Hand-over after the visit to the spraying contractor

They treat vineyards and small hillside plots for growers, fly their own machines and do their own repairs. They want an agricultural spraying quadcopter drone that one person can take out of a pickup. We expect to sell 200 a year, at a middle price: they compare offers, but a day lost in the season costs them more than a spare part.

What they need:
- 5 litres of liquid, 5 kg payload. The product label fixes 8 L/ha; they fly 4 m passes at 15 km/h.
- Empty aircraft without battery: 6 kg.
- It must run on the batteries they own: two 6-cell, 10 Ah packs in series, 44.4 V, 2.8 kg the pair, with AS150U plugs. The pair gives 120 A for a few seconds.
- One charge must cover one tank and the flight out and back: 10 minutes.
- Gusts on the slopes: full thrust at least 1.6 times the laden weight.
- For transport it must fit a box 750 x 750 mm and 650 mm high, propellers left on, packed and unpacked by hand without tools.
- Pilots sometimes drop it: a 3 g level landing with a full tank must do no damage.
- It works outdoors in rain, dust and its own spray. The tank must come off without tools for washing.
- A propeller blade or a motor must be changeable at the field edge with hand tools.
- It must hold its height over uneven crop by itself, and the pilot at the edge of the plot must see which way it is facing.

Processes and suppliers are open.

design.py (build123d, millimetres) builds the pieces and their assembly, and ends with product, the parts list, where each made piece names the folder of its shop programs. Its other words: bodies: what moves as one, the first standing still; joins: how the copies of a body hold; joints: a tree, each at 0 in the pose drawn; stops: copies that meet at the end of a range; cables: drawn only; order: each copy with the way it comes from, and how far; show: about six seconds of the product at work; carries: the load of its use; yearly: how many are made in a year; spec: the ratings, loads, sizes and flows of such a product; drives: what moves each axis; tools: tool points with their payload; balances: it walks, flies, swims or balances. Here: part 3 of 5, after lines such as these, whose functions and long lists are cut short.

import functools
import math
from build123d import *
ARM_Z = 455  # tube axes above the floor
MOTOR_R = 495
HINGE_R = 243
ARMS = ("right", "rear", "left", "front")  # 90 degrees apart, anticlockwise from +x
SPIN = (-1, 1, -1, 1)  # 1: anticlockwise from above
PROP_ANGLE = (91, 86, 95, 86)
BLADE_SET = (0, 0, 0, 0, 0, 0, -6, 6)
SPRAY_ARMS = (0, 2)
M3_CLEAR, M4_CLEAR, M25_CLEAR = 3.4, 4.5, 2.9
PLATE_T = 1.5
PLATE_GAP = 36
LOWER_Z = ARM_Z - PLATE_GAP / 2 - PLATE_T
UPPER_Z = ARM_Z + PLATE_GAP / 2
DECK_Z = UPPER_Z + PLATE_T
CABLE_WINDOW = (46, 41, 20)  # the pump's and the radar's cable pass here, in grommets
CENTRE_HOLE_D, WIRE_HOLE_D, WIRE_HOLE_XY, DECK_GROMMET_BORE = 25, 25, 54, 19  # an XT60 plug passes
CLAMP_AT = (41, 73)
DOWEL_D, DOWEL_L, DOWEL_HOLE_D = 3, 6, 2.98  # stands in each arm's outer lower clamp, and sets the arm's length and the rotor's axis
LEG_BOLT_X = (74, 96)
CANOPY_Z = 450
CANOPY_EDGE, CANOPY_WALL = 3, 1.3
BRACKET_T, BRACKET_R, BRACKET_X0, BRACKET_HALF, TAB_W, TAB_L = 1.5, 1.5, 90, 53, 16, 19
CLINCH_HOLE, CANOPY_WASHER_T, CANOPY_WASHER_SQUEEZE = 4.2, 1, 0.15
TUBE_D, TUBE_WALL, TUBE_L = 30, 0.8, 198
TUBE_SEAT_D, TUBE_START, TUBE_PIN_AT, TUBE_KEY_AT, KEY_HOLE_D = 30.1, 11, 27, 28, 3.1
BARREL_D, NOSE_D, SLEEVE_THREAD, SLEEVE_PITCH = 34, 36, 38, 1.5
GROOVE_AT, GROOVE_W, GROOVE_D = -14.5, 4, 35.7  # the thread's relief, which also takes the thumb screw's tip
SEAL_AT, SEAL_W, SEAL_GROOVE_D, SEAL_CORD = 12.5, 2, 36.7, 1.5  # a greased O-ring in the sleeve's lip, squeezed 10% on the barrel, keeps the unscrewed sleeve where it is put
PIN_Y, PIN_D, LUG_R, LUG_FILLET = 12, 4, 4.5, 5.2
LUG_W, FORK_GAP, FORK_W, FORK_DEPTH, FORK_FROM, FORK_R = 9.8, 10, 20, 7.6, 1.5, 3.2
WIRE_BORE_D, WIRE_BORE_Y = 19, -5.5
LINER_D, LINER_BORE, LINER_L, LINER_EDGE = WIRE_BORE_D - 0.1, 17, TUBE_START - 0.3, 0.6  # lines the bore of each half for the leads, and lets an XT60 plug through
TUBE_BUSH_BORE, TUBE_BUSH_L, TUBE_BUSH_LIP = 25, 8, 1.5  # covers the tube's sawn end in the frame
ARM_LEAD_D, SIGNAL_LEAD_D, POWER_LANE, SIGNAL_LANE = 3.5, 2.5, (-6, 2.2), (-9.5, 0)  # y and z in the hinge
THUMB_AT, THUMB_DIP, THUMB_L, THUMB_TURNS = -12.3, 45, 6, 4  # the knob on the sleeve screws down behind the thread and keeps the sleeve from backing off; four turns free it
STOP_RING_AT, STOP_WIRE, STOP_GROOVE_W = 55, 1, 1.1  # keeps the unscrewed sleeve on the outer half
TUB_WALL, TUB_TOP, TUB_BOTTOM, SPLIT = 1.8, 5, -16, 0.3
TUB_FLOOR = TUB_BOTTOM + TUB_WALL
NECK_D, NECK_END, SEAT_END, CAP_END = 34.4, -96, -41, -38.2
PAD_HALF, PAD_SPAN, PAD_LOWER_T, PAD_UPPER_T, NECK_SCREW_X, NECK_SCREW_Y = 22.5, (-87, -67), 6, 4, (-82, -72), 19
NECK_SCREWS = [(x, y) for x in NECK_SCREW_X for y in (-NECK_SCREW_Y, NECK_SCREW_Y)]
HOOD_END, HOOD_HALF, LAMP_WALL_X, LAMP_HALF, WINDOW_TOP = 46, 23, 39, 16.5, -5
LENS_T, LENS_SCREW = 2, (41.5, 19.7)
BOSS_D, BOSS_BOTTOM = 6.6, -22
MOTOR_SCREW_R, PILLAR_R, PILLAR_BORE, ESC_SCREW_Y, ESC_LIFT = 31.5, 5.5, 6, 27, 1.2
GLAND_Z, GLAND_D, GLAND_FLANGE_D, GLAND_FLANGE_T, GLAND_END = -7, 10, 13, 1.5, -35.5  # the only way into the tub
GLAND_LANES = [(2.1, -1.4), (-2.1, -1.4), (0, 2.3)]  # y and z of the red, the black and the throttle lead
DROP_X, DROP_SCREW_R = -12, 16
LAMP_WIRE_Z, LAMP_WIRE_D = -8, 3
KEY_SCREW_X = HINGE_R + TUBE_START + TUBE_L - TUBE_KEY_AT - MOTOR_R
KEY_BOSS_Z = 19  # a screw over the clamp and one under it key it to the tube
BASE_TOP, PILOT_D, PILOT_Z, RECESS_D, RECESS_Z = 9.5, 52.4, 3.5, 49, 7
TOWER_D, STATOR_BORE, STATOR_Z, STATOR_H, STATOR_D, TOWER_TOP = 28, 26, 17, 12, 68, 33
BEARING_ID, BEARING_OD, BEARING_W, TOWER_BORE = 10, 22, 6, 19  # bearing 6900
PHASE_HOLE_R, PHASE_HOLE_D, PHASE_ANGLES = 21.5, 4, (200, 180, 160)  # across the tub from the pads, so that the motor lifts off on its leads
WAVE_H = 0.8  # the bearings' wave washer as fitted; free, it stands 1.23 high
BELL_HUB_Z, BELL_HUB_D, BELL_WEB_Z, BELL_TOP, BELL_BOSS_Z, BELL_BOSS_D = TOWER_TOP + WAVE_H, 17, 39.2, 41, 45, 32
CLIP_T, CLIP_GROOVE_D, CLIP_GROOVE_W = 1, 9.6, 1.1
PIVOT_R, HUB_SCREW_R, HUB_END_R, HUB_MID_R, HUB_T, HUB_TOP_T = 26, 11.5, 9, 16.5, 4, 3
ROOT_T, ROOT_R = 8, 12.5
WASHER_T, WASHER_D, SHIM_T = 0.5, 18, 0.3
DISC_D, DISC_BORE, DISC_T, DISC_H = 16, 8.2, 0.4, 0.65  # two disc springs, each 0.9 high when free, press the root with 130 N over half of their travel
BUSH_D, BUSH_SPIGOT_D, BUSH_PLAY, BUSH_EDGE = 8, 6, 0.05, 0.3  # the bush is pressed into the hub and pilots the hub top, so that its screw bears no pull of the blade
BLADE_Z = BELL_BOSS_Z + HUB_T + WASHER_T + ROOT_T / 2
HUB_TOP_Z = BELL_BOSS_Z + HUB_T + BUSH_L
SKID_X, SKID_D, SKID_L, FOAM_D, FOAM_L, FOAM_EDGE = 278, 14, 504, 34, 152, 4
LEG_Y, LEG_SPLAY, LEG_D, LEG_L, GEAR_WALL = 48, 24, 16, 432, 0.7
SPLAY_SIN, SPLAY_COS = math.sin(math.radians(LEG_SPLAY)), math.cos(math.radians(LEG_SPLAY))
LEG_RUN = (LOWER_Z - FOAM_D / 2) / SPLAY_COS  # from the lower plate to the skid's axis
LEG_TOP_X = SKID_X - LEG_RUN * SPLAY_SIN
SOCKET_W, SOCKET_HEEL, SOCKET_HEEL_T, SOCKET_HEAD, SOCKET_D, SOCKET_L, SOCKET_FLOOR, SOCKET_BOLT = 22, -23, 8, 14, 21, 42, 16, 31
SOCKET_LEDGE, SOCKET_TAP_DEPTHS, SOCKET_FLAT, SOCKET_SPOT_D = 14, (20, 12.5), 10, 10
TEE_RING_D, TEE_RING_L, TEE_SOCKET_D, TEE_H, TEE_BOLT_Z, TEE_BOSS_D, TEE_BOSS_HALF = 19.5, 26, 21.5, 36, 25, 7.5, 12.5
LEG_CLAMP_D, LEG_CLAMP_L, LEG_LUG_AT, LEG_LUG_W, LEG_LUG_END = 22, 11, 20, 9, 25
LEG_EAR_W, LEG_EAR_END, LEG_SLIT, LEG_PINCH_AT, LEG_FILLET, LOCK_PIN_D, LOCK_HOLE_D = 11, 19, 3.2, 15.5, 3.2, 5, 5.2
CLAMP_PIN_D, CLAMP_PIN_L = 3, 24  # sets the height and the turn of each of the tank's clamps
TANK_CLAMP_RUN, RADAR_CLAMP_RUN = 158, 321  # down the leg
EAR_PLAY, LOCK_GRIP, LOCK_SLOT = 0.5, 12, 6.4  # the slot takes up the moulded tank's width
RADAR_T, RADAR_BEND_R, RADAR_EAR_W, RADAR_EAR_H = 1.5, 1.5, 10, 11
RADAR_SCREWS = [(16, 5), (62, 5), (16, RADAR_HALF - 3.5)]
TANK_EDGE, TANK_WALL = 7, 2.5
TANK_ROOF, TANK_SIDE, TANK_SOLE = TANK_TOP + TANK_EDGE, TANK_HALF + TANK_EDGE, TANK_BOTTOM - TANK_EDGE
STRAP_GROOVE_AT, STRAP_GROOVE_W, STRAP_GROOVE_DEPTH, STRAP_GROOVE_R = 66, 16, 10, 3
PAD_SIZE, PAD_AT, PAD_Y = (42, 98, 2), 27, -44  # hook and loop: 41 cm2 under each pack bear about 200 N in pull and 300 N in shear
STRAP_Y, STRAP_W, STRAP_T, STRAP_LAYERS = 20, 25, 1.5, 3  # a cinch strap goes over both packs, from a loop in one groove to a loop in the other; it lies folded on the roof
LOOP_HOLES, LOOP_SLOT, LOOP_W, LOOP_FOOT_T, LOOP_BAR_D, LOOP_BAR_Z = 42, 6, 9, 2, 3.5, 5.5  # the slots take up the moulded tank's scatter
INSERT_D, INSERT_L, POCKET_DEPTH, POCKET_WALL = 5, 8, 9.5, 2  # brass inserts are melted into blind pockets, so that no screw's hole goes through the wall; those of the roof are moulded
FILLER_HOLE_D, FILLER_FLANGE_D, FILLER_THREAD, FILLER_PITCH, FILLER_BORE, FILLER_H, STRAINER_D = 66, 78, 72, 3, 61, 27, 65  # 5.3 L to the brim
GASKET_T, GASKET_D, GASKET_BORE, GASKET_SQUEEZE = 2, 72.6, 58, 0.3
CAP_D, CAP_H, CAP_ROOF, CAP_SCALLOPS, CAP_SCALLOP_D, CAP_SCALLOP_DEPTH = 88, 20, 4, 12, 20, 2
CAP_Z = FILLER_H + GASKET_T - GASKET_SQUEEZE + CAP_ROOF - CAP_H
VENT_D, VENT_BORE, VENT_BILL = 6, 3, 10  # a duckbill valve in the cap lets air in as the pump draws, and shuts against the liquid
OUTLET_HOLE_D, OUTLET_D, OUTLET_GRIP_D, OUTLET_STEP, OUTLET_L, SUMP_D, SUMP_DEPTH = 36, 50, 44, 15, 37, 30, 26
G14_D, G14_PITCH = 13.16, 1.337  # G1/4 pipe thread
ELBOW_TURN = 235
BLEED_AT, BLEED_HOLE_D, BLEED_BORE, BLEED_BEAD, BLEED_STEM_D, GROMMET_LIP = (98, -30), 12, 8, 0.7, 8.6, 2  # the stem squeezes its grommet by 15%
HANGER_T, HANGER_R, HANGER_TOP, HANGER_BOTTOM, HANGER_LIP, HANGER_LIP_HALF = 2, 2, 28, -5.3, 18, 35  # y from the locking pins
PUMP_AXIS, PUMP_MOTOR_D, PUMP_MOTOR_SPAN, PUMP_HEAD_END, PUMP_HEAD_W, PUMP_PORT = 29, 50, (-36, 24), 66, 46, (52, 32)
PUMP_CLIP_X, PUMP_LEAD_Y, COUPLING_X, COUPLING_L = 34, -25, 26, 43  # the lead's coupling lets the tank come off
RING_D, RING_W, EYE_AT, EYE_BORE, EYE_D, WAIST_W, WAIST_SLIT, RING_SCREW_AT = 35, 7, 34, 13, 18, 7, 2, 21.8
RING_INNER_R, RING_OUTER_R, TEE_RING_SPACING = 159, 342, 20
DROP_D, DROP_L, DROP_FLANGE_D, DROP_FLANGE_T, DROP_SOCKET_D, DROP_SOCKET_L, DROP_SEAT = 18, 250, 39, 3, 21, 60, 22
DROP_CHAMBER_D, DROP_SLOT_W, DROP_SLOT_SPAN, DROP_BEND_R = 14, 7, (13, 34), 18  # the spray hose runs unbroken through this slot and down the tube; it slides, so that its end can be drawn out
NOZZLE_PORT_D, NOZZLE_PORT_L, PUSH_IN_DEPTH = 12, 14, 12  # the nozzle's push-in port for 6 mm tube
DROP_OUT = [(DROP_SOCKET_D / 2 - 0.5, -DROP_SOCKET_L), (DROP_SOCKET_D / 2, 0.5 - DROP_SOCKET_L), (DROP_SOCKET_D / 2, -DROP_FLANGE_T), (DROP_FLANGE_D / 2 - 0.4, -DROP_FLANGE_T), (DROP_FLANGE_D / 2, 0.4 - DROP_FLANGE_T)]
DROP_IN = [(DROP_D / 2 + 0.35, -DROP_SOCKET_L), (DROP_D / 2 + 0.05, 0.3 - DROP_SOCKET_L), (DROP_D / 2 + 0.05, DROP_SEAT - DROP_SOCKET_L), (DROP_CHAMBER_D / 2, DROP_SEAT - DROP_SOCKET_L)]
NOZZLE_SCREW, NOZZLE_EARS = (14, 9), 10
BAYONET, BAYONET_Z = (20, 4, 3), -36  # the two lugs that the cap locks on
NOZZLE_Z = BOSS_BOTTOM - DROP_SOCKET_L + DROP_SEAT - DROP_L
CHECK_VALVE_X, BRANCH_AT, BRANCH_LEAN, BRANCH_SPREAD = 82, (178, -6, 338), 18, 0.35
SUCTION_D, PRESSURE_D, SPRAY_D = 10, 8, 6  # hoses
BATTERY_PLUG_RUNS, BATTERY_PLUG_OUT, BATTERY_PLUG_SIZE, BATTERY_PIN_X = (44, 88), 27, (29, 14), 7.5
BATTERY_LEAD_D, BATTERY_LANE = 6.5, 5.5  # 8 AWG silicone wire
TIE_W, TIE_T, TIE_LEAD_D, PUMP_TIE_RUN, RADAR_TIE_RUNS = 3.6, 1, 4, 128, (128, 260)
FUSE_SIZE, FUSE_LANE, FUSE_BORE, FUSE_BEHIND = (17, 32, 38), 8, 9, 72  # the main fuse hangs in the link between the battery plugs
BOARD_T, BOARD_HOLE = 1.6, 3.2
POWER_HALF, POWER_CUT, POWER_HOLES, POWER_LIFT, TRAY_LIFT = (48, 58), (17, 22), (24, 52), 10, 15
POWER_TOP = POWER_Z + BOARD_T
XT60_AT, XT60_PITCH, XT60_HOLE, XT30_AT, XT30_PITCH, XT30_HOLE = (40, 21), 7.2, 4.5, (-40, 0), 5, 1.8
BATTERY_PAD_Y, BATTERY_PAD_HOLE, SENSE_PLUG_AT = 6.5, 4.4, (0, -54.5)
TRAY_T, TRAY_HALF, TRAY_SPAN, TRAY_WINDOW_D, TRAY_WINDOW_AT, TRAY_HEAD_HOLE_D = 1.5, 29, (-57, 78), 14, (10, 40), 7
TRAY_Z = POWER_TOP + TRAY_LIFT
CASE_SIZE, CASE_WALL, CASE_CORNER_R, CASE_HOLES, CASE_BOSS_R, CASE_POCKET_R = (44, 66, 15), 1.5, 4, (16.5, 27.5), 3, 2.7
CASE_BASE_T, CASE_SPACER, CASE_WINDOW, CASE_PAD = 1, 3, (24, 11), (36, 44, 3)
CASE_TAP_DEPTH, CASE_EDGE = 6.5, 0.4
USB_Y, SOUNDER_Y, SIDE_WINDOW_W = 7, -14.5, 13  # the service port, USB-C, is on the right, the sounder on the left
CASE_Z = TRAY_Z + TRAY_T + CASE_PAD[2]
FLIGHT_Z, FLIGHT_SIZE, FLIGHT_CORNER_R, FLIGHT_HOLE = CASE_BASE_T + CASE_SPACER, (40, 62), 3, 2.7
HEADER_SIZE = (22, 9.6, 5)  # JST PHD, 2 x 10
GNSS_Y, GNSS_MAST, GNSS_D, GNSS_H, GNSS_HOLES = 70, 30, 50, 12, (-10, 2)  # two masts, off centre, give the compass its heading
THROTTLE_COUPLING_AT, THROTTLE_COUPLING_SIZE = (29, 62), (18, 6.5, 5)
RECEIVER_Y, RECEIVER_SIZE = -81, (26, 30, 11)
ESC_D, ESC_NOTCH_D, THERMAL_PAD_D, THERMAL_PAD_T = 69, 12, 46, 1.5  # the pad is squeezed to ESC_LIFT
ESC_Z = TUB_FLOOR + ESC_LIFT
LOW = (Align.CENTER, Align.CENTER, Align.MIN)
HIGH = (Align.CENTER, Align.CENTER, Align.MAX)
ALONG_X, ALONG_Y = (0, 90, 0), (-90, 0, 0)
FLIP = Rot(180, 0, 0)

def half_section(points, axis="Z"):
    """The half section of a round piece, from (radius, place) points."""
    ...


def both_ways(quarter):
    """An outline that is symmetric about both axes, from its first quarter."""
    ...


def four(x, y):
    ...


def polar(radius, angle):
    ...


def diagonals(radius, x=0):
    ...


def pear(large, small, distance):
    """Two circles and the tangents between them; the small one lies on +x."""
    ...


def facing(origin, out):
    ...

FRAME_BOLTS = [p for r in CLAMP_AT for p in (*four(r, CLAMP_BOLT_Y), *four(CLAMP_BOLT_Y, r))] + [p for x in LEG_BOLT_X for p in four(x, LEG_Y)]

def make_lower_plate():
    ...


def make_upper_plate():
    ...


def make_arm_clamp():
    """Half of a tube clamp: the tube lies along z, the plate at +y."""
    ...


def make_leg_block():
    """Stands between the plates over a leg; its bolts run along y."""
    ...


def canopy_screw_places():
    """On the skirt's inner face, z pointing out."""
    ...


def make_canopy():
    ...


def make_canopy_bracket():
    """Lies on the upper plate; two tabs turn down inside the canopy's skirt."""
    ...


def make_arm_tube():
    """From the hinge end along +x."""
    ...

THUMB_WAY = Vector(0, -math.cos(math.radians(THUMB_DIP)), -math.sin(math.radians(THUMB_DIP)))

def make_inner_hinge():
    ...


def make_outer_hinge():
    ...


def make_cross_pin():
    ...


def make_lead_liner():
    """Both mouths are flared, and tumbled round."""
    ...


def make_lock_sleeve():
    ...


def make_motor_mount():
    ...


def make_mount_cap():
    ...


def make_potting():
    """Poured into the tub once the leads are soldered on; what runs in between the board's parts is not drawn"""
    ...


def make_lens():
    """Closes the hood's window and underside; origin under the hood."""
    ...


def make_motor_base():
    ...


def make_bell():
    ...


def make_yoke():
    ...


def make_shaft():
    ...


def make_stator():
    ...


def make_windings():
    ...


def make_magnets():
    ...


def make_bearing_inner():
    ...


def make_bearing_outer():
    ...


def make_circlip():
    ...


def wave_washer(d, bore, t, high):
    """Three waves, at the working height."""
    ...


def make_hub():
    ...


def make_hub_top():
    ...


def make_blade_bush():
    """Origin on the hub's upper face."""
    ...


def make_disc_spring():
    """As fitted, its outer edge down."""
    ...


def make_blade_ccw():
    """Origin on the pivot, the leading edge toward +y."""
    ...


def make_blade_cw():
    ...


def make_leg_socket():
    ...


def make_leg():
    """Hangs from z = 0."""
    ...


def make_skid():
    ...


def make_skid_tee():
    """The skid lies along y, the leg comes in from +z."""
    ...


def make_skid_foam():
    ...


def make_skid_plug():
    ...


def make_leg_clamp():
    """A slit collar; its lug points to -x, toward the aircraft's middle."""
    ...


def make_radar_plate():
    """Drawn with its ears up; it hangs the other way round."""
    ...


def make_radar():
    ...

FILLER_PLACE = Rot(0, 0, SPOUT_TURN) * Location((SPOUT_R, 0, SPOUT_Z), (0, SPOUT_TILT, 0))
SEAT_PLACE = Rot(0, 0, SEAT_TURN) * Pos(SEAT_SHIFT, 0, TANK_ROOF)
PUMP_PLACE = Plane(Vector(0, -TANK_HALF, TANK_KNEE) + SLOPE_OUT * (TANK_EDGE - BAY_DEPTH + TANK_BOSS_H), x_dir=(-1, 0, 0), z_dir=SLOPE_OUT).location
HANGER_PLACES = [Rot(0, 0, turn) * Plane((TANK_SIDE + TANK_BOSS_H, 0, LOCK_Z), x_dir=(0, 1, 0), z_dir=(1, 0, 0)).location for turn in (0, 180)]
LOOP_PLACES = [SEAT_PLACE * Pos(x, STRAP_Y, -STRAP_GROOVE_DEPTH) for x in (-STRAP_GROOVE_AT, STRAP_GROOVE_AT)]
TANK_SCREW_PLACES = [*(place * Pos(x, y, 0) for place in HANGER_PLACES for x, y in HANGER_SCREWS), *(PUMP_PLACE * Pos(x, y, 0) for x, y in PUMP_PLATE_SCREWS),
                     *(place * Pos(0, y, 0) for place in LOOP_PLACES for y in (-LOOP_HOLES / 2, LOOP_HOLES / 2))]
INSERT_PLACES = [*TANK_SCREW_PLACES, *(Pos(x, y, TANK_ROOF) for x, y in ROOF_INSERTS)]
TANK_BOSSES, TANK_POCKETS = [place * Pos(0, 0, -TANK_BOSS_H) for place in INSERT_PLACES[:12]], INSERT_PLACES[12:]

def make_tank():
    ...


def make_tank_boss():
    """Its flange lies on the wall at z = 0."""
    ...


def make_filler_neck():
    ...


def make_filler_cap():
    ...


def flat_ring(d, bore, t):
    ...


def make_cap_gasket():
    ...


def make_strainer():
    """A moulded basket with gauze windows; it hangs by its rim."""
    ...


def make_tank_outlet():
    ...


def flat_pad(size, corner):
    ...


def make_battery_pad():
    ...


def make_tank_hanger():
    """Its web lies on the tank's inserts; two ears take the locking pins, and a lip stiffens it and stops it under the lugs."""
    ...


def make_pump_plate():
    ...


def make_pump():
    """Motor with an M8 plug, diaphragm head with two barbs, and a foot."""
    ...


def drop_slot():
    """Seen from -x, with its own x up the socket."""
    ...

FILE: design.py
def make_drop_socket():
    """Hangs from z = 0; the hose comes in from -x, and goes on down the tube."""
    slot = drop_slot()
    with BuildPart() as socket:
        revolve(half_section([*DROP_OUT, (DROP_FLANGE_D / 2, 0), (0, 0), (0, -DROP_FLANGE_T), (DROP_CHAMBER_D / 2, -DROP_FLANGE_T), *DROP_IN[::-1]]), Axis.Z)
        with Locations(*diagonals(DROP_SCREW_R)):
            Hole(M3_CLEAR / 2, DROP_FLANGE_T)
        extrude(Plane((0, 0, 0), x_dir=(0, 0, 1), z_dir=(-1, 0, 0)) * slot, DROP_SOCKET_D, mode=Mode.SUBTRACT)
    return socket.part


def make_drop_tube():
    with BuildPart() as tube:
        Cylinder(DROP_D / 2, DROP_L, align=LOW)
        Hole(DROP_D / 2 - GEAR_WALL)
    return tube.part


def make_nozzle_body():
    """Grips the drop tube's end at z = 0; the anti-drip valve points to -x."""
    with BuildPart() as body:
        revolve(half_section([(DROP_D / 2, 14), (11.5, 14), (11.5, -2), (9.5, -4), (9.5, -28), (7.5, -28), (7.5, -42), (2, -42), (2, 0), (DROP_D / 2, 0)]), Axis.Z)
        with Locations((0, 0, NOZZLE_SCREW[1])):  # slit collar
            Box(NOZZLE_EARS, NOZZLE_SCREW[0] + 3.5, 8, align=(Align.CENTER, Align.MIN, Align.CENTER))
            Cylinder(DROP_D / 2, 2 * NOZZLE_SCREW[1], mode=Mode.SUBTRACT)
            Box(1.5, 20, 12, align=(Align.CENTER, Align.MIN, Align.CENTER), mode=Mode.SUBTRACT)
        Cylinder(NOZZLE_PORT_D / 2, NOZZLE_PORT_L, align=LOW)
        with Locations((0, 0, NOZZLE_PORT_L)):
            CounterBoreHole(2, SPRAY_D / 2, PUSH_IN_DEPTH, NOZZLE_PORT_L + 1)
        with Locations(Location((0, *NOZZLE_SCREW), ALONG_X)):
            Cylinder(M3_CLEAR / 2, NOZZLE_EARS, align=LOW, mode=Mode.SUBTRACT)
            Cylinder(3 / 2, NOZZLE_EARS, align=HIGH, mode=Mode.SUBTRACT)
        with Locations(Location((-4, 0, -16), (0, -90, 0))):
            Cylinder(10, 12, align=LOW)
            Cylinder(7.5, 40, align=LOW)
            with Locations((0, 0, 11)):
                Cylinder(14.5, 14, align=LOW)
                with PolarLocations(14.5, 6):
                    Cylinder(2.2, 14, align=LOW)
        with Locations(Location((0, -5, -18), (90, 0, 0))):  # spare port, plugged
            Cylinder(6, 11, align=LOW)
        with Locations((0, 0, BAYONET_Z)):
            Box(*BAYONET)
            Cylinder(2, BAYONET[2], mode=Mode.SUBTRACT)
    return body.part


def make_nozzle_cap():
    with BuildPart() as cap:
        revolve(half_section([(7.5, -32), (12, -32), (12.5, -34), (12.5, -48), (10, -55), (6, -55), (6, -44), (7.5, -44)]), Axis.Z)
        with BuildSketch(Plane.YZ):
            with Locations((-16, -43), (16, -43)):
                RectangleRounded(10, 18, 3)
        extrude(amount=1.5, both=True)
        with Locations((0, 0, BAYONET_Z)):
            with PolarLocations(12, 2):
                Box(4, 8, 6)
            Box(*BAYONET, mode=Mode.SUBTRACT)
    return cap.part


def make_nozzle_tip():
    with BuildPart() as tip:
        revolve(half_section([(2, -42), (7.4, -42), (7.4, -44), (5.9, -44), (5.9, -57), (3, -61), (0.4, -61), (0.4, -57), (2, -54)]), Axis.Z)
        with Locations((0, 0, -61)):
            Box(12, 0.8, 3, mode=Mode.SUBTRACT)
    return tip.part


def push_in(ports):
    """A push-in fitting: a barrel with a release collar for each (start, direction, length, barrel, hose), all open to each other."""
    with BuildPart() as fitting:
        for start, way, length, d, hose in ports:
            with Locations(Plane(start, z_dir=way)):
                Cylinder(d / 2, length - 3, align=LOW)
                Cylinder(hose / 2 + 1, length, align=LOW)
                with Locations((0, 0, length)):
                    Cylinder(d / 2 - 0.5, 1.5, align=HIGH)
        for start, way, length, d, hose in ports:
            with Locations(Plane(start, z_dir=way)):
                Cylinder(hose / 2 - 1, length, align=LOW, mode=Mode.SUBTRACT)
                with Locations((0, 0, length)):
                    Cylinder(hose / 2, PUSH_IN_DEPTH, align=HIGH, mode=Mode.SUBTRACT)
    return fitting.part


TEE_PORTS = [((0, 0, 0), (0, 0, -1), 22, 12.4, PRESSURE_D), ((0, 0, 0), (1, 0, 0), 22, EYE_BORE, SPRAY_D), ((0, 0, 0), (-1, 0, 0), 22, EYE_BORE, SPRAY_D)]
VALVE_PORTS = [((0, 0, 0), (-1, 0, 0), 25, 19, SUCTION_D), ((0, 0, 0), (1, 0, 0), 25, 19, PRESSURE_D)]
BRANCH_PORTS = [((0, 0, -5), (0, 0, 1), 29, 14, PRESSURE_D), ((0, 0, 0), (0, BRANCH_SPREAD, -1), 25, 13.4, PRESSURE_D), ((0, 0, 0), (0, -BRANCH_SPREAD, -1), 25, 12, SPRAY_D)]


def make_hose_tee():
    return push_in(TEE_PORTS)


def make_check_valve():
    return push_in(VALVE_PORTS)


def make_hose_branch():
    return push_in(BRANCH_PORTS)


def make_bleed_grommet():
    """A top-hat grommet: its bead snaps under the tank's roof."""
    r = BLEED_HOLE_D / 2
    return turned([(BLEED_BORE / 2, -GROMMET_LIP), (r - 0.5, -GROMMET_LIP), (r + BLEED_BEAD, 0), (r, 0), (r, TANK_WALL), (r + 3, TANK_WALL), (r + 3, TANK_WALL + GROMMET_LIP), (BLEED_BORE / 2, TANK_WALL + GROMMET_LIP)])


def make_bleed_valve():
    r, barb = BLEED_STEM_D / 2, TANK_WALL + 2 * GROMMET_LIP
    with BuildPart() as valve:
        revolve(half_section([(0, 34), (6, 34), (6, 24), (3, 24), (3, 21), (6.5, 21), (6.5, 0), (r, 0), (r, -barb), (r + 0.4, -barb), (r - 0.6, -barb - 4), (0, -barb - 4)]), Axis.Z)
        with Locations(Location((0, 0, 10), (90, 0, 0))):
            Cylinder(5.5, 16, align=LOW)
            Cylinder(3, 16, align=LOW, mode=Mode.SUBTRACT)
        with Locations((0, 0, 12)):
            Cylinder(2, 25, align=HIGH, mode=Mode.SUBTRACT)
    return valve.part


def make_outlet_elbow():
    with BuildPart() as elbow:
        with BuildSketch():
            RegularPolygon(8, 6, major_radius=False)
        extrude(amount=5.5)
        Cylinder(G14_D / 2, 7, align=HIGH)
        with Locations((0, 0, 5.5)):
            Cylinder(8.8, 20, align=LOW)
        with Locations(Location((0, 0, 16.5), ALONG_X)):
            Cylinder(8.5, 24, align=LOW)
            Cylinder(7, 27, align=LOW)
            Cylinder(5, 27, align=LOW, mode=Mode.SUBTRACT)
        with Locations((0, 0, 20)):
            Cylinder(3.5, 30, align=HIGH, mode=Mode.SUBTRACT)
    return elbow.part


# ======== Electronics
XT60_PLACES = [Location((x, y, 0), (0, 0, 90)) for x, y in (XT60_AT, (-XT60_AT[0], XT60_AT[1]), (-XT60_AT[0], -XT60_AT[1]), (XT60_AT[0], -XT60_AT[1]))]  # in the order of the arms
XT30_PLACE = Location((*XT30_AT, 0), (0, 0, 90))


def make_power_board():
    (x, y), (cut_x, cut_y) = POWER_HALF, POWER_CUT
    with BuildPart() as board:
        with BuildSketch():
            Polygon(*both_ways([(x, y - cut_y), (x - cut_x, y)]), align=None)
            with Locations(*four(*POWER_HOLES)):
                Circle(BOARD_HOLE / 2, mode=Mode.SUBTRACT)
            for places, pitch, d in ((four(*XT60_AT), XT60_PITCH, XT60_HOLE), ([XT30_AT], XT30_PITCH, XT30_HOLE), ([(0, 0)], 2 * BATTERY_PAD_Y, BATTERY_PAD_HOLE)):
                with Locations(*places), GridLocations(0, pitch, 1, 2):
                    Circle(d / 2, mode=Mode.SUBTRACT)
        extrude(amount=BOARD_T)
    return board.part


def make_esc_board():
    with BuildPart() as board:
        with BuildSketch():
            Circle(ESC_D / 2)
            with Locations(*diagonals(MOTOR_SCREW_R)):
                Circle(ESC_NOTCH_D / 2, mode=Mode.SUBTRACT)
            with Locations(*four(0, ESC_SCREW_Y)):
                Circle(BOARD_HOLE / 2, mode=Mode.SUBTRACT)
        extrude(amount=BOARD_T)
    return board.part


def drilled_card(size, corner, hole, t):
    with BuildPart() as card:
        with BuildSketch():
            RectangleRounded(*size, corner)
            with Locations(*four(*CASE_HOLES)):
                Circle(hole / 2, mode=Mode.SUBTRACT)
        extrude(amount=t)
    return card.part


def make_flight_board():
    return drilled_card(FLIGHT_SIZE, FLIGHT_CORNER_R, FLIGHT_HOLE, BOARD_T)


def make_case_base():
    return drilled_card([side + 0.5 for side in FLIGHT_SIZE], FLIGHT_CORNER_R, M25_CLEAR, CASE_BASE_T)


def case_pocket(bosses):
    """The room in the controller's case; above the board it leaves a boss in each corner."""
    with BuildSketch() as pocket:
        Rectangle(CASE_SIZE[0] - 2 * CASE_WALL, CASE_SIZE[1] - 2 * CASE_WALL)
        if bosses:
            with Locations(*four(CASE_HOLES[0] + 2, CASE_HOLES[1] + 2)):
                Rectangle(2 * CASE_BOSS_R + 4, 2 * CASE_BOSS_R + 4, mode=Mode.SUBTRACT)
        fillet(pocket.vertices(), CASE_POCKET_R)
    return pocket.sketch


def make_controller_case():
    """Open underneath, with a window for the connector at each end, one for the service port and one for the sounder."""
    seat = FLIGHT_Z + BOARD_T
    with BuildPart() as case:
        with BuildSketch():
            RectangleRounded(*CASE_SIZE[:2], CASE_CORNER_R)
        extrude(amount=CASE_SIZE[2])
        chamfer(case.edges().group_by(Axis.Z)[-1], CASE_EDGE)
        extrude(case_pocket(False), seat, mode=Mode.SUBTRACT)
        extrude(case_pocket(True), CASE_SIZE[2] - CASE_WALL, mode=Mode.SUBTRACT)
        Box(CASE_WINDOW[0], 2 * CASE_SIZE[1], CASE_WINDOW[1], align=LOW, mode=Mode.SUBTRACT)
        with Locations((CASE_SIZE[0] / 2, USB_Y, 0), (-CASE_SIZE[0] / 2, SOUNDER_Y, 0)):
            Box(4 * CASE_WALL, SIDE_WINDOW_W, CASE_WINDOW[1], align=LOW, mode=Mode.SUBTRACT)
        with Locations(*[(x, y, seat) for x, y in four(*CASE_HOLES)]):
            Cylinder(2.5 / 2, CASE_TAP_DEPTH, align=LOW, mode=Mode.SUBTRACT)
    return case.part


def make_tray():
    with BuildPart() as tray:
        with BuildSketch() as flat:
            y0, y1 = TRAY_SPAN
            Polygon((-TRAY_HALF, y0), (TRAY_HALF, y0), (TRAY_HALF, -y0), (8, y1), (-8, y1), (-TRAY_HALF, -y0), align=None)
            fillet(flat.vertices(), 4)
            with Locations(*four(*POWER_HOLES), *[(0, GNSS_Y + y) for y in GNSS_HOLES]):
                Circle(M3_CLEAR / 2, mode=Mode.SUBTRACT)
            with Locations(*four(*TRAY_WINDOW_AT), (0, 0)):
                Circle(TRAY_WINDOW_D / 2, mode=Mode.SUBTRACT)
            with Locations(*four(*CASE_HOLES)):  # the case's screws sink in here as its pad gives
                Circle(TRAY_HEAD_HOLE_D / 2, mode=Mode.SUBTRACT)
        extrude(amount=TRAY_T)
    return tray.part


def make_case_pad():
    return flat_pad(CASE_PAD, 3)


def make_thermal_pad():
    return flat_ring(THERMAL_PAD_D, 0, THERMAL_PAD_T)


def keyed(length, width):
    """The section of an XT plug: two corners are cut off as its key."""
    with BuildSketch() as section:
        Rectangle(length, width)
        chamfer(section.vertices().group_by(Axis.X)[0], width / 3)
    return section.sketch


def xt_socket(length, width, high):
    with BuildPart() as socket:
        extrude(keyed(length, width), high)
        extrude(keyed(length - 2, width - 2), 2 * high)
    return socket.part


def xt_plug(length, width, high):
    """Its mouth is at z = 0."""
    with BuildPart() as plug:
        extrude(keyed(length, width), 2 * high)
        extrude(keyed(length - 2, width - 2), high, mode=Mode.SUBTRACT)
    return plug.part


def make_battery_plug():
    """Its mouth looks along +z."""
    length, width = BATTERY_PLUG_SIZE
    with BuildPart() as plug:
        extrude(keyed(length, width), 14, both=True)
        extrude(Plane.XY.offset(14) * keyed(length - 2.4, width - 2.4), -11, mode=Mode.SUBTRACT)
        with Locations((-BATTERY_PIN_X, 0, 3), (BATTERY_PIN_X, 0, 3)):
            Cylinder(3, 10, align=LOW)
    return plug.part


def make_plug_hood():
    with BuildPart() as hood:
        extrude(Plane.XY.offset(-14) * keyed(*BATTERY_PLUG_SIZE), -9, dir=(0, 0, 1))
        with Locations((-BATTERY_PIN_X, 0, -14), (BATTERY_PIN_X, 0, -14)):
            Cylinder(BATTERY_LEAD_D / 2 + 0.2, 9, align=HIGH, mode=Mode.SUBTRACT)
    return hood.part


def make_main_fuse():
    """A sealed holder; both leads enter its mouth at z = 0."""
    with BuildPart() as fuse:
        Box(*FUSE_SIZE, align=HIGH)
        fillet(fuse.edges().filter_by(Axis.Z), 3)
        with Locations(*four(0, FUSE_LANE)):
            Cylinder(BATTERY_LEAD_D / 2 + 0.2, FUSE_BORE, align=HIGH, mode=Mode.SUBTRACT)
    return fuse.part


def make_throttle_coupling():
    """A keyed plug in its socket, with the latch on top; the lead runs along x."""
    length, width, high = THROTTLE_COUPLING_SIZE
    with BuildPart() as coupling:
        Box(length, width - 1.5, high - 1)
        Box(length / 2, width, high)
        with Locations((1, 0, high / 2)):
            Box(length / 3, 2, 1, align=LOW)
    return coupling.part


def make_header():
    """A two-row socket that lies on the board; its mouth is at y = 0."""
    w, deep, high = HEADER_SIZE
    with BuildPart() as header:
        Box(w, deep, high, align=(Align.CENTER, Align.MAX, Align.MIN))
        with Locations((0, 0, high / 2)):
            Box(w - 2, 6, high - 2, align=(Align.CENTER, Align.MAX, Align.CENTER), mode=Mode.SUBTRACT)
    return header.part


def make_header_plug():
    w, _, high = HEADER_SIZE
    with BuildPart() as plug:
        Box(w, 12, high, align=(Align.CENTER, Align.MIN, Align.MIN))
        with Locations((0, 0, high / 2)):
            Box(w - 2, 6, high - 2, align=(Align.CENTER, Align.MAX, Align.CENTER))
    return plug.part


def make_gnss():
    with BuildPart() as puck:
        Cylinder(GNSS_D / 2, GNSS_H, align=LOW)
        fillet(puck.edges().sort_by(Axis.Z)[-1], 5)
        with Locations(*[(0, y) for y in GNSS_HOLES]):
            Cylinder(3 / 2, 7, align=LOW, mode=Mode.SUBTRACT)
    return puck.part


def make_lamp():
    """Lies against the hood's back wall, along +x."""
    with BuildPart() as lamp:
        Box(1.6, 26, 10, align=(Align.MIN, Align.CENTER, Align.CENTER))
        with Locations(*[(1.6, y, 0) for y in (-8, 0, 8)]):
            Box(1.5, 5, 5, align=(Align.MIN, Align.CENTER, Align.CENTER))
    return lamp.part


# ======== Standard parts
def screw(d, length, head="cap"):
    """ISO 4762 cap, ISO 7380 button or ISO 7046 countersunk head; the shank points to -z."""
    r, rim = d / 2, {2.5: 2.25, 3: 2.75, 4: 3.5, 5: 4.25}[d]
    shank = [(0, -length), (r - 0.12 * d, -length), (r, 0.12 * d - length)]
    top = {"cap": d, "button": 0.55 * d, "sunk": 0}[head]
    crown = {"cap": [(r, 0), (rim, 0), (rim, 0.9 * d), (rim - 0.1 * d, d)],
             "button": [(r, 0), (0.95 * d, 0), (0.95 * d, 0.08 * d), (0.86 * d, 0.24 * d), (0.66 * d, 0.43 * d), (0.42 * d, top)],
             "sunk": [(r, -0.6 * d), (0.94 * d, -0.16 * d), (0.94 * d, 0)]}[head]
    with BuildPart() as part:
        revolve(half_section([*shank, *crown, (0, top)]), Axis.Z)
        with BuildSketch(Plane.XY.offset(top)):
            RegularPolygon((0.4 if head == "cap" else 0.32) * d, 6, major_radius=False)
        extrude(amount=-0.55 * d if head == "cap" else -0.33 * d, mode=Mode.SUBTRACT)
    return part.part


def lock_nut(d, flats, body, high):
    with BuildPart() as nut:
        with BuildSketch():
            RegularPolygon(flats / 2, 6, major_radius=False)
        extrude(amount=body)
        with Locations((0, 0, body)):
            Cone(0.47 * flats, 0.4 * flats, high - body, align=LOW)
        Hole(d / 2, 2 * high)
    return nut.part


def standoff(length, stud=0):
    """M3; with a stud it points to -z."""
    with BuildPart() as post:
        with BuildSketch():
            RegularPolygon(5.5 / 2, 6, major_radius=False)
        extrude(amount=length)
        if stud:
            Cylinder(3 / 2, stud, align=HIGH)
        with Locations((0, 0, length)):
            Cylinder(3 / 2, 7 if stud else length, align=HIGH, mode=Mode.SUBTRACT)
    return post.part


def turned(points):
    with BuildPart() as part:
        revolve(half_section(points), Axis.Z)
    return part.part


def grommet(hole, bore, panel=PLATE_T, lip=GROMMET_LIP):
    r = hole / 2
    return turned([(bore / 2, -lip), (r + lip, -lip), (r + lip, 0), (r, 0), (r, panel), (r + lip, panel), (r + lip, panel + lip), (bore / 2, panel + lip)])


def make_battery_lead_grip():
    """A closed grommet that squeezes the two battery leads."""
    with BuildPart() as grip:
        add(grommet(CENTRE_HOLE_D, 0))
        Cylinder(CENTRE_HOLE_D / 2 - 2, 10, align=LOW)
        with Locations(*four(0, BATTERY_LANE)):
            Hole(BATTERY_LEAD_D / 2 - 0.25, 12)
    return grip.part


def make_cable_grip():
    """A rubber gland with a hole for each lead; its flange lies on the end of the tube's seat at z = 0."""
    with BuildPart() as grip:
        Cylinder(GLAND_D / 2 + 0.2, GLAND_END - SEAT_END, align=LOW)
        Cylinder(GLAND_FLANGE_D / 2, GLAND_FLANGE_T, align=HIGH)
        for lane, d in zip(GLAND_LANES, (ARM_LEAD_D, ARM_LEAD_D, SIGNAL_LEAD_D)):
            with Locations(lane):
                Hole(d / 2, GLAND_D)
    return grip.part

def make_sleeve_seal():
    with BuildPart() as seal:
        Torus((SEAL_GROOVE_D - SEAL_CORD) / 2, SEAL_CORD / 2)
    return seal.part


def make_stop_ring():
    with BuildPart() as ring:
        Torus(BARREL_D / 2, STOP_WIRE / 2)
        Box(2, BARREL_D, 2 * STOP_WIRE, align=(Align.CENTER, Align.MAX, Align.CENTER), mode=Mode.SUBTRACT)
    return ring.part


def make_lock_pin():
    """A detent pin; its sprung ball looks along +x."""
    r, tip = LOCK_PIN_D / 2, LOCK_GRIP + 5
    with BuildPart() as pin:
        revolve(half_section([(0, -tip), (r - 0.7, -tip), (r, 0.7 - tip), (r, 0), (4, 0), (4, 2), (2.5, 3), (2.5, 6), (4, 7), (4, 9), (0, 9.5)]), Axis.Z)
        with Locations((r - 0.4, 0, -LOCK_GRIP - 0.4)):
            Sphere(1)
    return pin.part


def make_thumb_screw():
    return turned([(0, -THUMB_L), (1.1, -THUMB_L), (1.5, 0.4 - THUMB_L), (1.5, 0), (3, 0), (3, 5), (5.7, 5), (6, 5.3), (6, 7.2), (5.7, 7.5), (0, 7.5)])


def make_hinge_pin():
    r = PIN_D / 2
    return turned([(0, 0), (r - 0.4, 0), (r, 0.4), (r, FORK_W - 0.4), (r - 0.4, FORK_W), (0, FORK_W)])


def make_dowel():
    r = DOWEL_D / 2
    return turned([(0, 0), (r - 0.3, 0), (r, 0.3), (r, DOWEL_L - 0.3), (r - 0.3, DOWEL_L), (0, DOWEL_L)])


def make_clamp_pin():
    r, end = CLAMP_PIN_D / 2, CLAMP_PIN_L / 2
    with BuildPart() as pin:
        revolve(half_section([(r - 0.6, -end), (r - 0.25, -end), (r, 0.6 - end), (r, end - 0.6), (r - 0.25, end), (r - 0.6, end)]), Axis.Z)
        Box(CLAMP_PIN_D, 0.4, CLAMP_PIN_L, align=(Align.MIN, Align.CENTER, Align.CENTER), mode=Mode.SUBTRACT)
    return pin.part


def make_tube_bush():
    """Its lip lies on the tube's end at z = 0; the mouth is flared."""
    r, bore = TUBE_D / 2 - TUBE_WALL + 0.03, TUBE_BUSH_BORE / 2
    return turned([(bore + 1.2, -TUBE_BUSH_LIP), (TUBE_D / 2, -TUBE_BUSH_LIP), (TUBE_D / 2, 0), (r, 0), (r, TUBE_BUSH_L - 1), (r - 0.4, TUBE_BUSH_L), (r - 1, TUBE_BUSH_L), (bore, 0)])


def make_clinch_nut():
    return turned([(1.5, -0.9), (CLINCH_HOLE / 2, -0.9), (CLINCH_HOLE / 2, 0), (3.15, 0), (3.15, 1.5), (1.5, 1.5)])


def make_tank_insert():
    return turned([(4 / 2, 0), (INSERT_D / 2, 0), (INSERT_D / 2, -INSERT_L), (4 / 2, -INSERT_L)])


def make_vent_valve():
    """Its flange lies on the cap at z = 0, its bead snaps under the roof, and its bill points into the tank."""
    r, bore, tip = VENT_D / 2, VENT_BORE / 2, -CAP_ROOF - VENT_BILL
    with BuildPart() as valve:
        revolve(half_section([(bore, 1), (r + 1.5, 1), (r + 1.5, 0), (r, 0), (r, -CAP_ROOF), (r + 0.6, -CAP_ROOF), (r - 0.3, -CAP_ROOF - 2), (r - 0.3, tip), (0, tip), (0, -CAP_ROOF - 5), (bore, -CAP_ROOF - 2)]), Axis.Z)
        with BuildSketch(Plane.XZ):
            for side in (1, -1):
                Polygon(*[(side * r, -CAP_ROOF - 2), (side * 0.5, tip), (side * r, tip)][::side], align=None)
        extrude(amount=VENT_D, both=True, mode=Mode.SUBTRACT)
    return valve.part


def make_strap_loop():
    """A closed footman loop; its bar lies along y."""
    post = (STRAP_W + 1 + LOOP_BAR_D) / 2
    with BuildPart() as loop:
        with BuildSketch():
            SlotCenterToCenter(LOOP_HOLES, LOOP_W, rotation=90)
            with Locations(*four(0, LOOP_HOLES / 2)):
                SlotOverall(LOOP_SLOT, M4_CLEAR, rotation=90, mode=Mode.SUBTRACT)
        extrude(amount=LOOP_FOOT_T)
        with Locations((0, 0, LOOP_FOOT_T / 2)):
            Box(LOOP_W, STRAP_W + 1, LOOP_FOOT_T, align=LOW, mode=Mode.SUBTRACT)
        with Locations(*four(0, post)):
            Cylinder(LOOP_BAR_D / 2, LOOP_BAR_Z, align=LOW)
        with Locations((0, 0, LOOP_BAR_Z)):
            Cylinder(LOOP_BAR_D / 2 - 0.05, 2 * post + LOOP_BAR_D, rotation=ALONG_Y)
    return loop.part


def make_battery_strap():
    """Origin on the roof; an eye goes round each loop's bar."""
    bar, edge, eye = LOOP_BAR_Z - STRAP_GROOVE_DEPTH, STRAP_GROOVE_AT - STRAP_GROOVE_W / 2, LOOP_BAR_D / 2
    with BuildPart() as strap:
        with BuildSketch(Plane.XZ):
            Rectangle(2 * edge, STRAP_LAYERS * STRAP_T, align=(Align.CENTER, Align.MIN))
            for side in (1, -1):
                Polygon(*[(side * edge, 0), (side * STRAP_GROOVE_AT, bar), (side * (STRAP_GROOVE_AT + eye), bar + eye), (side * edge, 2 * STRAP_T)][::side], align=None)
            with Locations((-STRAP_GROOVE_AT, bar), (STRAP_GROOVE_AT, bar)):
                Circle(eye + STRAP_T)
                Circle(eye, mode=Mode.SUBTRACT)
        extrude(amount=STRAP_W / 2, both=True)
    return strap.part


def make_cable_tie():
    """Drawn closed round a leg and a lead on its +x side."""
    reach = (LEG_D + TIE_LEAD_D) / 2
    with BuildPart() as tie:
        extrude(pear(LEG_D / 2 + TIE_T, TIE_LEAD_D / 2 + TIE_T, reach), TIE_W / 2, both=True)
        with Locations((0, -LEG_D / 2 - 2.5, 0)):
            Box(5, 4.4, TIE_W + 2)
        extrude(pear(LEG_D / 2, TIE_LEAD_D / 2, reach), TIE_W, both=True, mode=Mode.SUBTRACT)
    return tie.part


# ======== Where the pieces stand
def each(places, *offsets):
    return [place * offset for place in places for offset in offsets]


def at(places, piece):
    return [place * piece for place in places]


def level(points, z):
    return [Pos(x, y, z) for x, y in points]


ON_TUBE = Plane((0, 0, 0), x_dir=(0, 1, 0), z_dir=(1, 0, 0)).location  # z along the arm, y up
X, Y, Z = Vector(1, 0, 0), Vector(0, 1, 0), Vector(0, 0, 1)
ARM_PLACES = [Rot(0, 0, 90 * k) * Pos(0, 0, ARM_Z) for k in range(len(ARMS))]
HINGES = each(ARM_PLACES, Pos(HINGE_R, 0, 0))
MOTORS = each(ARM_PLACES, Pos(MOTOR_R, 0, 0))
ROTORS = [motor * Rot(0, 0, angle) for motor, angle in zip(MOTORS, PROP_ANGLE)]
PIVOTS = each(ROTORS, *[Rot(0, 0, turn) * Pos(PIVOT_R, 0, 0) for turn in (0, 180)])
BLADES = {hand: [pivot * Location((0, 0, BLADE_Z), (0, 0, BLADE_SET[i])) for i, pivot in enumerate(PIVOTS) if SPIN[i // 2] == hand] for hand in (1, -1)}
BEARINGS = each(MOTORS, Pos(0, 0, RECESS_Z), Pos(0, 0, TOWER_TOP - BEARING_W))
CLAMPS = each(ARM_PLACES, *[Pos(r, 0, 0) for r in CLAMP_AT])
CLAMP_BOLTS, LEG_BOLTS = FRAME_BOLTS[:16], FRAME_BOLTS[16:]
LAMP_PLACE = Location((LAMP_WALL_X - (TUB_TOP - TUB_WALL - LAMP_WIRE_Z) * math.tan(math.radians(1)), 0, LAMP_WIRE_Z), (0, 1, 0))  # on the drafted wall
DROPS = [MOTORS[k] * Pos(DROP_X, 0, BOSS_BOTTOM) for k in SPRAY_ARMS]
NOZZLES = each(DROPS, Pos(0, 0, NOZZLE_Z - BOSS_BOTTOM))
RING_RUNS = [(0, RING_OUTER_R), (2, RING_OUTER_R), (0, RING_INNER_R + TEE_RING_SPACING / 2), (0, RING_INNER_R - TEE_RING_SPACING / 2), (2, RING_INNER_R)]  # arm, radius
RINGS = [ARM_PLACES[k] * Pos(r, 0, 0) * ON_TUBE for k, r in RING_RUNS]
HOSE_TEE_PLACE = ARM_PLACES[0] * Pos(RING_INNER_R, 0, -EYE_AT)
CHECK_VALVE_PLACE = Pos((PUMP_PLACE * Pos(-CHECK_VALVE_X, *PUMP_PORT)).position)
BLEED_PLACE = Pos(*BLEED_AT, TANK_ROOF + GROMMET_LIP)
COUPLING_PLACE = PUMP_PLACE * Location((COUPLING_X, PUMP_LEAD_Y, PUMP_AXIS), ALONG_X)
BRANCH_PLACE = Location(BRANCH_AT, (0, -BRANCH_LEAN, 0))
ELBOW_PLACE = Pos(0, 0, TANK_SOLE - OUTLET_L) * Rot(0, 0, ELBOW_TURN) * FLIP
SIDES = [Rot(0, 0, 0), Rot(0, 0, 180)]  # right, left
LEG_TOPS = each(SIDES, *[Pos(LEG_TOP_X, y, LOWER_Z) for y in (-LEG_Y, LEG_Y)])  # right front, right rear, left rear, left front
LEGS = each(LEG_TOPS, Rot(0, -LEG_SPLAY, 0))
TEES = each(LEGS, Pos(0, 0, -LEG_RUN))
SKIDS = each(SIDES, Location((SKID_X, 0, FOAM_D / 2), (0, -LEG_SPLAY, 0)))
SKID_ENDS = each(SKIDS, *[facing(way * SKID_L / 2 * Y, way * Y) for way in (-1, 1)])
CLAMP_SEATS = [*each(LEGS, Pos(0, 0, -TANK_CLAMP_RUN)), *each(LEGS[2:], Pos(0, 0, -RADAR_CLAMP_RUN))]
LEG_CLAMPS = [seat * FLIP if k % 2 else seat for k, seat in enumerate(CLAMP_SEATS)]  # each pinch screw faces away from the other leg
LUGS = [seat * Plane((-LEG_LUG_AT, 0, 0), x_dir=(SPLAY_COS, 0, -SPLAY_SIN), z_dir=Y if k % 2 else -Y).location for k, seat in enumerate(CLAMP_SEATS)]  # x points outward, z fore or aft away from the middle
LOCK_PINS = each(LUGS[:4], Pos(0, 0, -LEG_LUG_W / 2 - EAR_PLAY - HANGER_T) * FLIP)
RADAR_PLACE = Pos(LUGS[-1].position.X, 0, LUGS[-1].position.Z + RADAR_EAR_H) * FLIP
BATTERY_PLUGS = each(LEGS[2:3], *[Plane((BATTERY_PLUG_OUT, 0, -run), x_dir=way * X, z_dir=Y).location for run, way in zip(BATTERY_PLUG_RUNS, (1, -1))])
FUSE_PLACE = BATTERY_PLUGS[0] * Pos(BATTERY_PIN_X, (BATTERY_PLUG_RUNS[1] - BATTERY_PLUG_RUNS[0]) / 2, -FUSE_BEHIND)
TIES = [LEGS[3] * Location((0, 0, -PUMP_TIE_RUN), (0, 0, 90)), *each(LEGS[2:3], *[Location((0, 0, -run), (0, 0, 90)) for run in RADAR_TIE_RUNS])]
ARM_SOCKETS, PUMP_SOCKET = each([Pos(0, 0, POWER_TOP)], *XT60_PLACES), Pos(0, 0, POWER_TOP) * XT30_PLACE
XT60_SIZE, XT30_SIZE = (15.5, 8.1, 8), (10.2, 5.2, 5)
HEADERS = each(SIDES, Pos(0, FLIGHT_SIZE[1] / 2, CASE_Z + FLIGHT_Z + BOARD_T))  # rear, front
GNSS_PLACE = Pos(0, GNSS_Y, TRAY_Z + TRAY_T + GNSS_MAST)
RECEIVER_PLACE = Pos(0, RECEIVER_Y, DECK_Z)
SIGNAL_Y, SIGNAL_Z = FLIGHT_SIZE[1] / 2 + 12, CASE_Z + FLIGHT_Z + BOARD_T + HEADER_SIZE[2] / 2
QUARTERS = [(1, 1), (-1, 1), (-1, -1), (1, -1)]  # where each arm's leads come up
THROTTLE_COUPLINGS = [Pos(sx * THROTTLE_COUPLING_AT[0], sy * THROTTLE_COUPLING_AT[1], SIGNAL_Z) for sx, sy in QUARTERS]

if __name__ == "__main__":
    arm_tube, arm_clamp, lock_nut_m3 = make_arm_tube(), make_arm_clamp(), lock_nut(3, 5.5, 2.4, 4)
    assembly = Compound(children=[
        Pos(0, 0, LOWER_Z) * make_lower_plate(),  # Lower plate-1
        Pos(0, 0, UPPER_Z) * make_upper_plate(),  # Upper plate-1
        *at([*each(CLAMPS, FLIP * ON_TUBE), *each(CLAMPS, ON_TUBE)], arm_clamp),  # Arm clamp
        *at(each(ARM_PLACES, Pos(CLAMP_AT[1], 0, -PLATE_GAP / 2)), make_dowel()),  # Arm dowel
        *at(level(CLAMP_BOLTS, DECK_Z), screw(3, 45)),  # Clamp bolt
        *at(each(level(CLAMP_BOLTS, LOWER_Z), FLIP), lock_nut_m3),  # Clamp nut
        *at(each(level(four(sum(LEG_BOLT_X) / 2, LEG_Y), ARM_Z), Rot(ALONG_Y)), make_leg_block()),  # Leg block
        *at([*level(LEG_BOLTS[:4], DECK_Z), *level(LEG_BOLTS[4:], DECK_Z + BRACKET_T)], screw(3, 50)),  # Leg bolt, thread lock
        Pos(0, 0, LOWER_Z) * make_battery_lead_grip(),  # Battery lead grip-1
        Pos(0, 0, UPPER_Z) * grommet(CENTRE_HOLE_D, DECK_GROMMET_BORE),  # Centre grommet-1
        *at(level(four(WIRE_HOLE_XY, WIRE_HOLE_XY), UPPER_Z), grommet(WIRE_HOLE_D, DECK_GROMMET_BORE)),  # Wire grommet
        *at(level([(-CABLE_WINDOW[0], y) for y in (-CABLE_WINDOW[1], CABLE_WINDOW[1])], LOWER_Z), grommet(CABLE_WINDOW[2], 15)),  # Window grommet
        Pos(0, 0, CANOPY_Z) * make_canopy(),  # Canopy-1
        *at(each(SIDES, Pos(0, 0, DECK_Z)), make_canopy_bracket()),  # Canopy bracket
        *at(each(canopy_screw_places(), Pos(0, 0, -BRACKET_T) * FLIP), make_clinch_nut()),  # Clinch nut
        *at(each(canopy_screw_places(), Pos(0, 0, CANOPY_WALL)), flat_ring(7, 3, CANOPY_WASHER_T)),  # Canopy washer
        *at(each(canopy_screw_places(), Pos(0, 0, CANOPY_WALL + CANOPY_WASHER_T - CANOPY_WASHER_SQUEEZE)), screw(3, 6, "button")),  # Canopy screw
        *at([*each(HINGES, Location((-TUBE_START, 0, 0), (0, 180, 0))), *each(HINGES, Pos(TUBE_START, 0, 0) * FLIP)], arm_tube),  # Arm tube
        *at(HINGES, make_inner_hinge()),  # Inner hinge
        *at(HINGES, make_outer_hinge()),  # Outer hinge
        *at(each(HINGES, Pos(0, PIN_Y, -FORK_W / 2)), make_hinge_pin()),  # Hinge pin
        *at([hinge * Pos(way * (TUBE_START + TUBE_PIN_AT), 0, 0) for way in (-1, 1) for hinge in HINGES], make_cross_pin()),  # Cross pin
        *at([hinge * Location((x, WIRE_BORE_Y, 0), ALONG_X) for x in (-TUBE_START, TUBE_START - LINER_L) for hinge in HINGES], make_lead_liner()),  # Lead liner
        *at(each(HINGES, Pos(-TUBE_START - TUBE_L, 0, 0) * ON_TUBE), make_tube_bush()),  # Tube bush
        *at(HINGES, make_lock_sleeve()),  # Lock sleeve
        *at(each(HINGES, Location((SEAL_AT + SEAL_W / 2, 0, 0), ALONG_X)), make_sleeve_seal()),  # Sleeve O-ring
        *at(each(HINGES, Pos(STOP_RING_AT, 0, 0) * ON_TUBE), make_stop_ring()),  # Stop ring
        *at(each(HINGES, facing(THUMB_AT * X + (GROOVE_D / 2 + THUMB_L) * THUMB_WAY, THUMB_WAY)), make_thumb_screw()),  # Thumb screw, nylon patch
        *at(MOTORS, make_motor_mount()),  # Motor mount
        *at(MOTORS, make_mount_cap()),  # Mount cap
        *at(each(MOTORS, *level(NECK_SCREWS, PAD_UPPER_T)), screw(3, 10)),  # Neck screw, thread lock
        *at(each(MOTORS, Pos(KEY_SCREW_X, 0, -KEY_BOSS_Z) * FLIP, Pos(KEY_SCREW_X, 0, KEY_BOSS_Z)), screw(3, 6, "button")),  # Key screw, thread lock
        *at(each(MOTORS, Pos(0, 0, TUB_FLOOR)), make_thermal_pad()),  # Thermal pad
        *at(each(MOTORS, Pos(0, 0, ESC_Z)), make_esc_board()),  # Speed controller board
        *at(each(MOTORS, *level(four(0, ESC_SCREW_Y), ESC_Z + BOARD_T)), screw(3, 6, "button")),  # Board screw, thread lock
        *at(each(MOTORS, Pos(SEAT_END, 0, GLAND_Z) * ON_TUBE), make_cable_grip()),  # Cable grip
        *at(MOTORS, make_potting()),  # Potting
        *at(each(MOTORS, LAMP_PLACE), make_lamp()),  # Heading lamp
        *at(each(MOTORS, Pos(0, 0, TUB_BOTTOM)), make_lens()),  # Lamp lens
        *at(each(MOTORS, *[Pos(LENS_SCREW[0], y, TUB_BOTTOM - LENS_T) * FLIP for y in (-LENS_SCREW[1], LENS_SCREW[1])]), screw(2.5, 6)),  # Lens screw, nylon patch
        *at(MOTORS, make_motor_base()),  # Motor base
        *at(each(MOTORS, *each(level(diagonals(MOTOR_SCREW_R), 0), FLIP)), screw(3, 10)),  # Motor screw, thread lock
        *at(each(MOTORS, *level([polar(PHASE_HOLE_R, a) for a in PHASE_ANGLES], RECESS_Z)), grommet(PHASE_HOLE_D, 2.5, BASE_TOP - RECESS_Z, 0.8)),  # Lead grommet
        *at(each(MOTORS, Pos(0, 0, STATOR_Z)), make_stator()),  # Stator
        *at(each(MOTORS, Pos(0, 0, STATOR_Z)), make_windings()),  # Stator winding
        *at(BEARINGS, make_bearing_outer()),  # Bearing outer ring
        *at(BEARINGS, make_bearing_inner()),  # Bearing inner ring
        *at(ROTORS, make_shaft()),  # Motor shaft
        *at(ROTORS, make_bell()),  # Motor bell
        *at(ROTORS, make_yoke()),  # Rotor yoke
        *at(each(ROTORS, Pos(0, 0, STATOR_Z)), make_magnets()),  # Rotor magnets
        *at(each(ROTORS, Pos(0, 0, TOWER_TOP)), wave_washer(16, 10.2, 0.2, WAVE_H)),  # Wave washer
        *at(each(ROTORS, Pos(0, 0, RECESS_Z - CLIP_T)), make_circlip()),  # Circlip
        *at(each(ROTORS, Pos(0, 0, BELL_BOSS_Z)), make_hub()),  # Propeller hub
        *at(each(ROTORS, *level(diagonals(HUB_SCREW_R), BELL_BOSS_Z + HUB_T)), screw(3, 10)),  # Hub screw, thread lock
        *at(each(ROTORS, Pos(0, 0, HUB_TOP_Z)), make_hub_top()),  # Hub top
        *at(each(PIVOTS, Pos(0, 0, BELL_BOSS_Z + HUB_T)), make_blade_bush()),  # Pivot bush
        *at([pivot * Pos(0, 0, z) for z in (BELL_BOSS_Z + HUB_T, BLADE_Z + ROOT_T / 2) for pivot in PIVOTS], flat_ring(WASHER_D, BUSH_D + 0.1, WASHER_T)),  # Friction washer
        *at(each(PIVOTS, Pos(0, 0, HUB_TOP_Z - 2 * DISC_H - SHIM_T)), flat_ring(WASHER_D, BUSH_D + 0.1, SHIM_T)),  # Blade shim
        *at([*each(PIVOTS, Pos(0, 0, HUB_TOP_Z - 2 * DISC_H)), *each(PIVOTS, Pos(0, 0, HUB_TOP_Z) * FLIP)], make_disc_spring()),  # Blade spring washer
        *at(each(PIVOTS, Pos(0, 0, HUB_TOP_Z + HUB_TOP_T)), screw(4, 8, "button")),  # Pivot bolt, thread lock
        *at(BLADES[1], make_blade_ccw()),  # Propeller blade CCW
        *at(BLADES[-1], make_blade_cw()),  # Propeller blade CW
        *at(LEG_TOPS, make_leg_socket()),  # Leg socket
        *at(each(LEGS, Pos(0, 0, -SOCKET_FLOOR)), make_leg()),  # Leg
        *at(each(LEGS, facing((0, SOCKET_FLAT, -SOCKET_BOLT), Y)), screw(3, 25)),  # Socket bolt
        *at(each(LEGS, facing((0, -SOCKET_FLAT, -SOCKET_BOLT), -Y)), lock_nut_m3),  # Socket nut
        *at(TEES, make_skid_tee()),  # Skid tee
        *at(each(TEES, *[facing((TEE_BOSS_HALF, 0, z), X) for z in (0, TEE_BOLT_Z)]), screw(3, 30)),  # Tee bolt
        *at(each(TEES, *[facing((-TEE_BOSS_HALF, 0, z), -X) for z in (0, TEE_BOLT_Z)]), lock_nut_m3),  # Tee nut
        *at(SKIDS, make_skid()),  # Skid
        *at(each(SKID_ENDS, Pos(0, 0, -FOAM_L)), make_skid_foam()),  # Skid foam
        *at(SKID_ENDS, make_skid_plug()),  # Skid plug
        *at(LEG_CLAMPS, make_leg_clamp()),  # Leg clamp
        *at(each(LEG_CLAMPS, facing((LEG_PINCH_AT, -LEG_EAR_W / 2, 0), -Y)), screw(3, 12)),  # Pinch screw, thread lock
        *at(each(LEG_CLAMPS[:4], Rot(ALONG_Y)), make_clamp_pin()),  # Clamp pin
        *at(LOCK_PINS, make_lock_pin()),  # Locking pin
        RADAR_PLACE * make_radar_plate(),  # Radar bracket-1
        RADAR_PLACE * Pos(0, 0, RADAR_T) * make_radar(),  # Height radar-1
        *at(each([RADAR_PLACE], *each(level(RADAR_SCREWS, 0), FLIP)), screw(3, 6, "button")),  # Radar screw, nylon patch
        *at(each(LUGS[4:], Pos(0, 0, LEG_LUG_W / 2 + RADAR_T)), screw(5, 20)),  # Radar bolt
        *at(each(LUGS[4:], Pos(0, 0, -LEG_LUG_W / 2) * FLIP), lock_nut(5, 8, 4.7, 6.2)),  # Radar nut
        Pos(0, 0, 0) * make_tank(),  # Tank-1
        *at(TANK_BOSSES, make_tank_boss()),  # Tank boss
        *at(INSERT_PLACES, make_tank_insert()),  # Tank insert
        FILLER_PLACE * make_filler_neck(),  # Filler neck-1
        FILLER_PLACE * Pos(0, 0, FILLER_H - 1) * make_strainer(),  # Strainer-1
        FILLER_PLACE * Pos(0, 0, FILLER_H - GASKET_SQUEEZE) * make_cap_gasket(),  # Cap gasket-1
        FILLER_PLACE * Pos(0, 0, CAP_Z) * make_filler_cap(),  # Filler cap-1
        FILLER_PLACE * Pos(0, 0, CAP_Z + CAP_H) * make_vent_valve(),  # Vent valve-1
        Pos(0, 0, TANK_SOLE) * make_tank_outlet(),  # Tank outlet-1
        ELBOW_PLACE * make_outlet_elbow(),  # Outlet elbow-1
        Pos(*BLEED_AT, TANK_ROOF - TANK_WALL) * make_bleed_grommet(),  # Bleed grommet-1
        BLEED_PLACE * make_bleed_valve(),  # Bleed valve-1
        *at([SEAT_PLACE * Pos(x, PAD_Y, 0) for x in (-PAD_AT, PAD_AT)], make_battery_pad()),  # Battery pad
        *at(LOOP_PLACES, make_strap_loop()),  # Strap loop
        SEAT_PLACE * Pos(0, STRAP_Y, 0) * make_battery_strap(),  # Battery strap-1
        *at(HANGER_PLACES, make_tank_hanger()),  # Tank hanger
        *at(each(TANK_SCREW_PLACES, Pos(0, 0, HANGER_T)), screw(4, 8, "button")),  # Tank screw, thread lock
        PUMP_PLACE * make_pump_plate(),  # Pump plate-1
        PUMP_PLACE * make_pump(),  # Pump-1
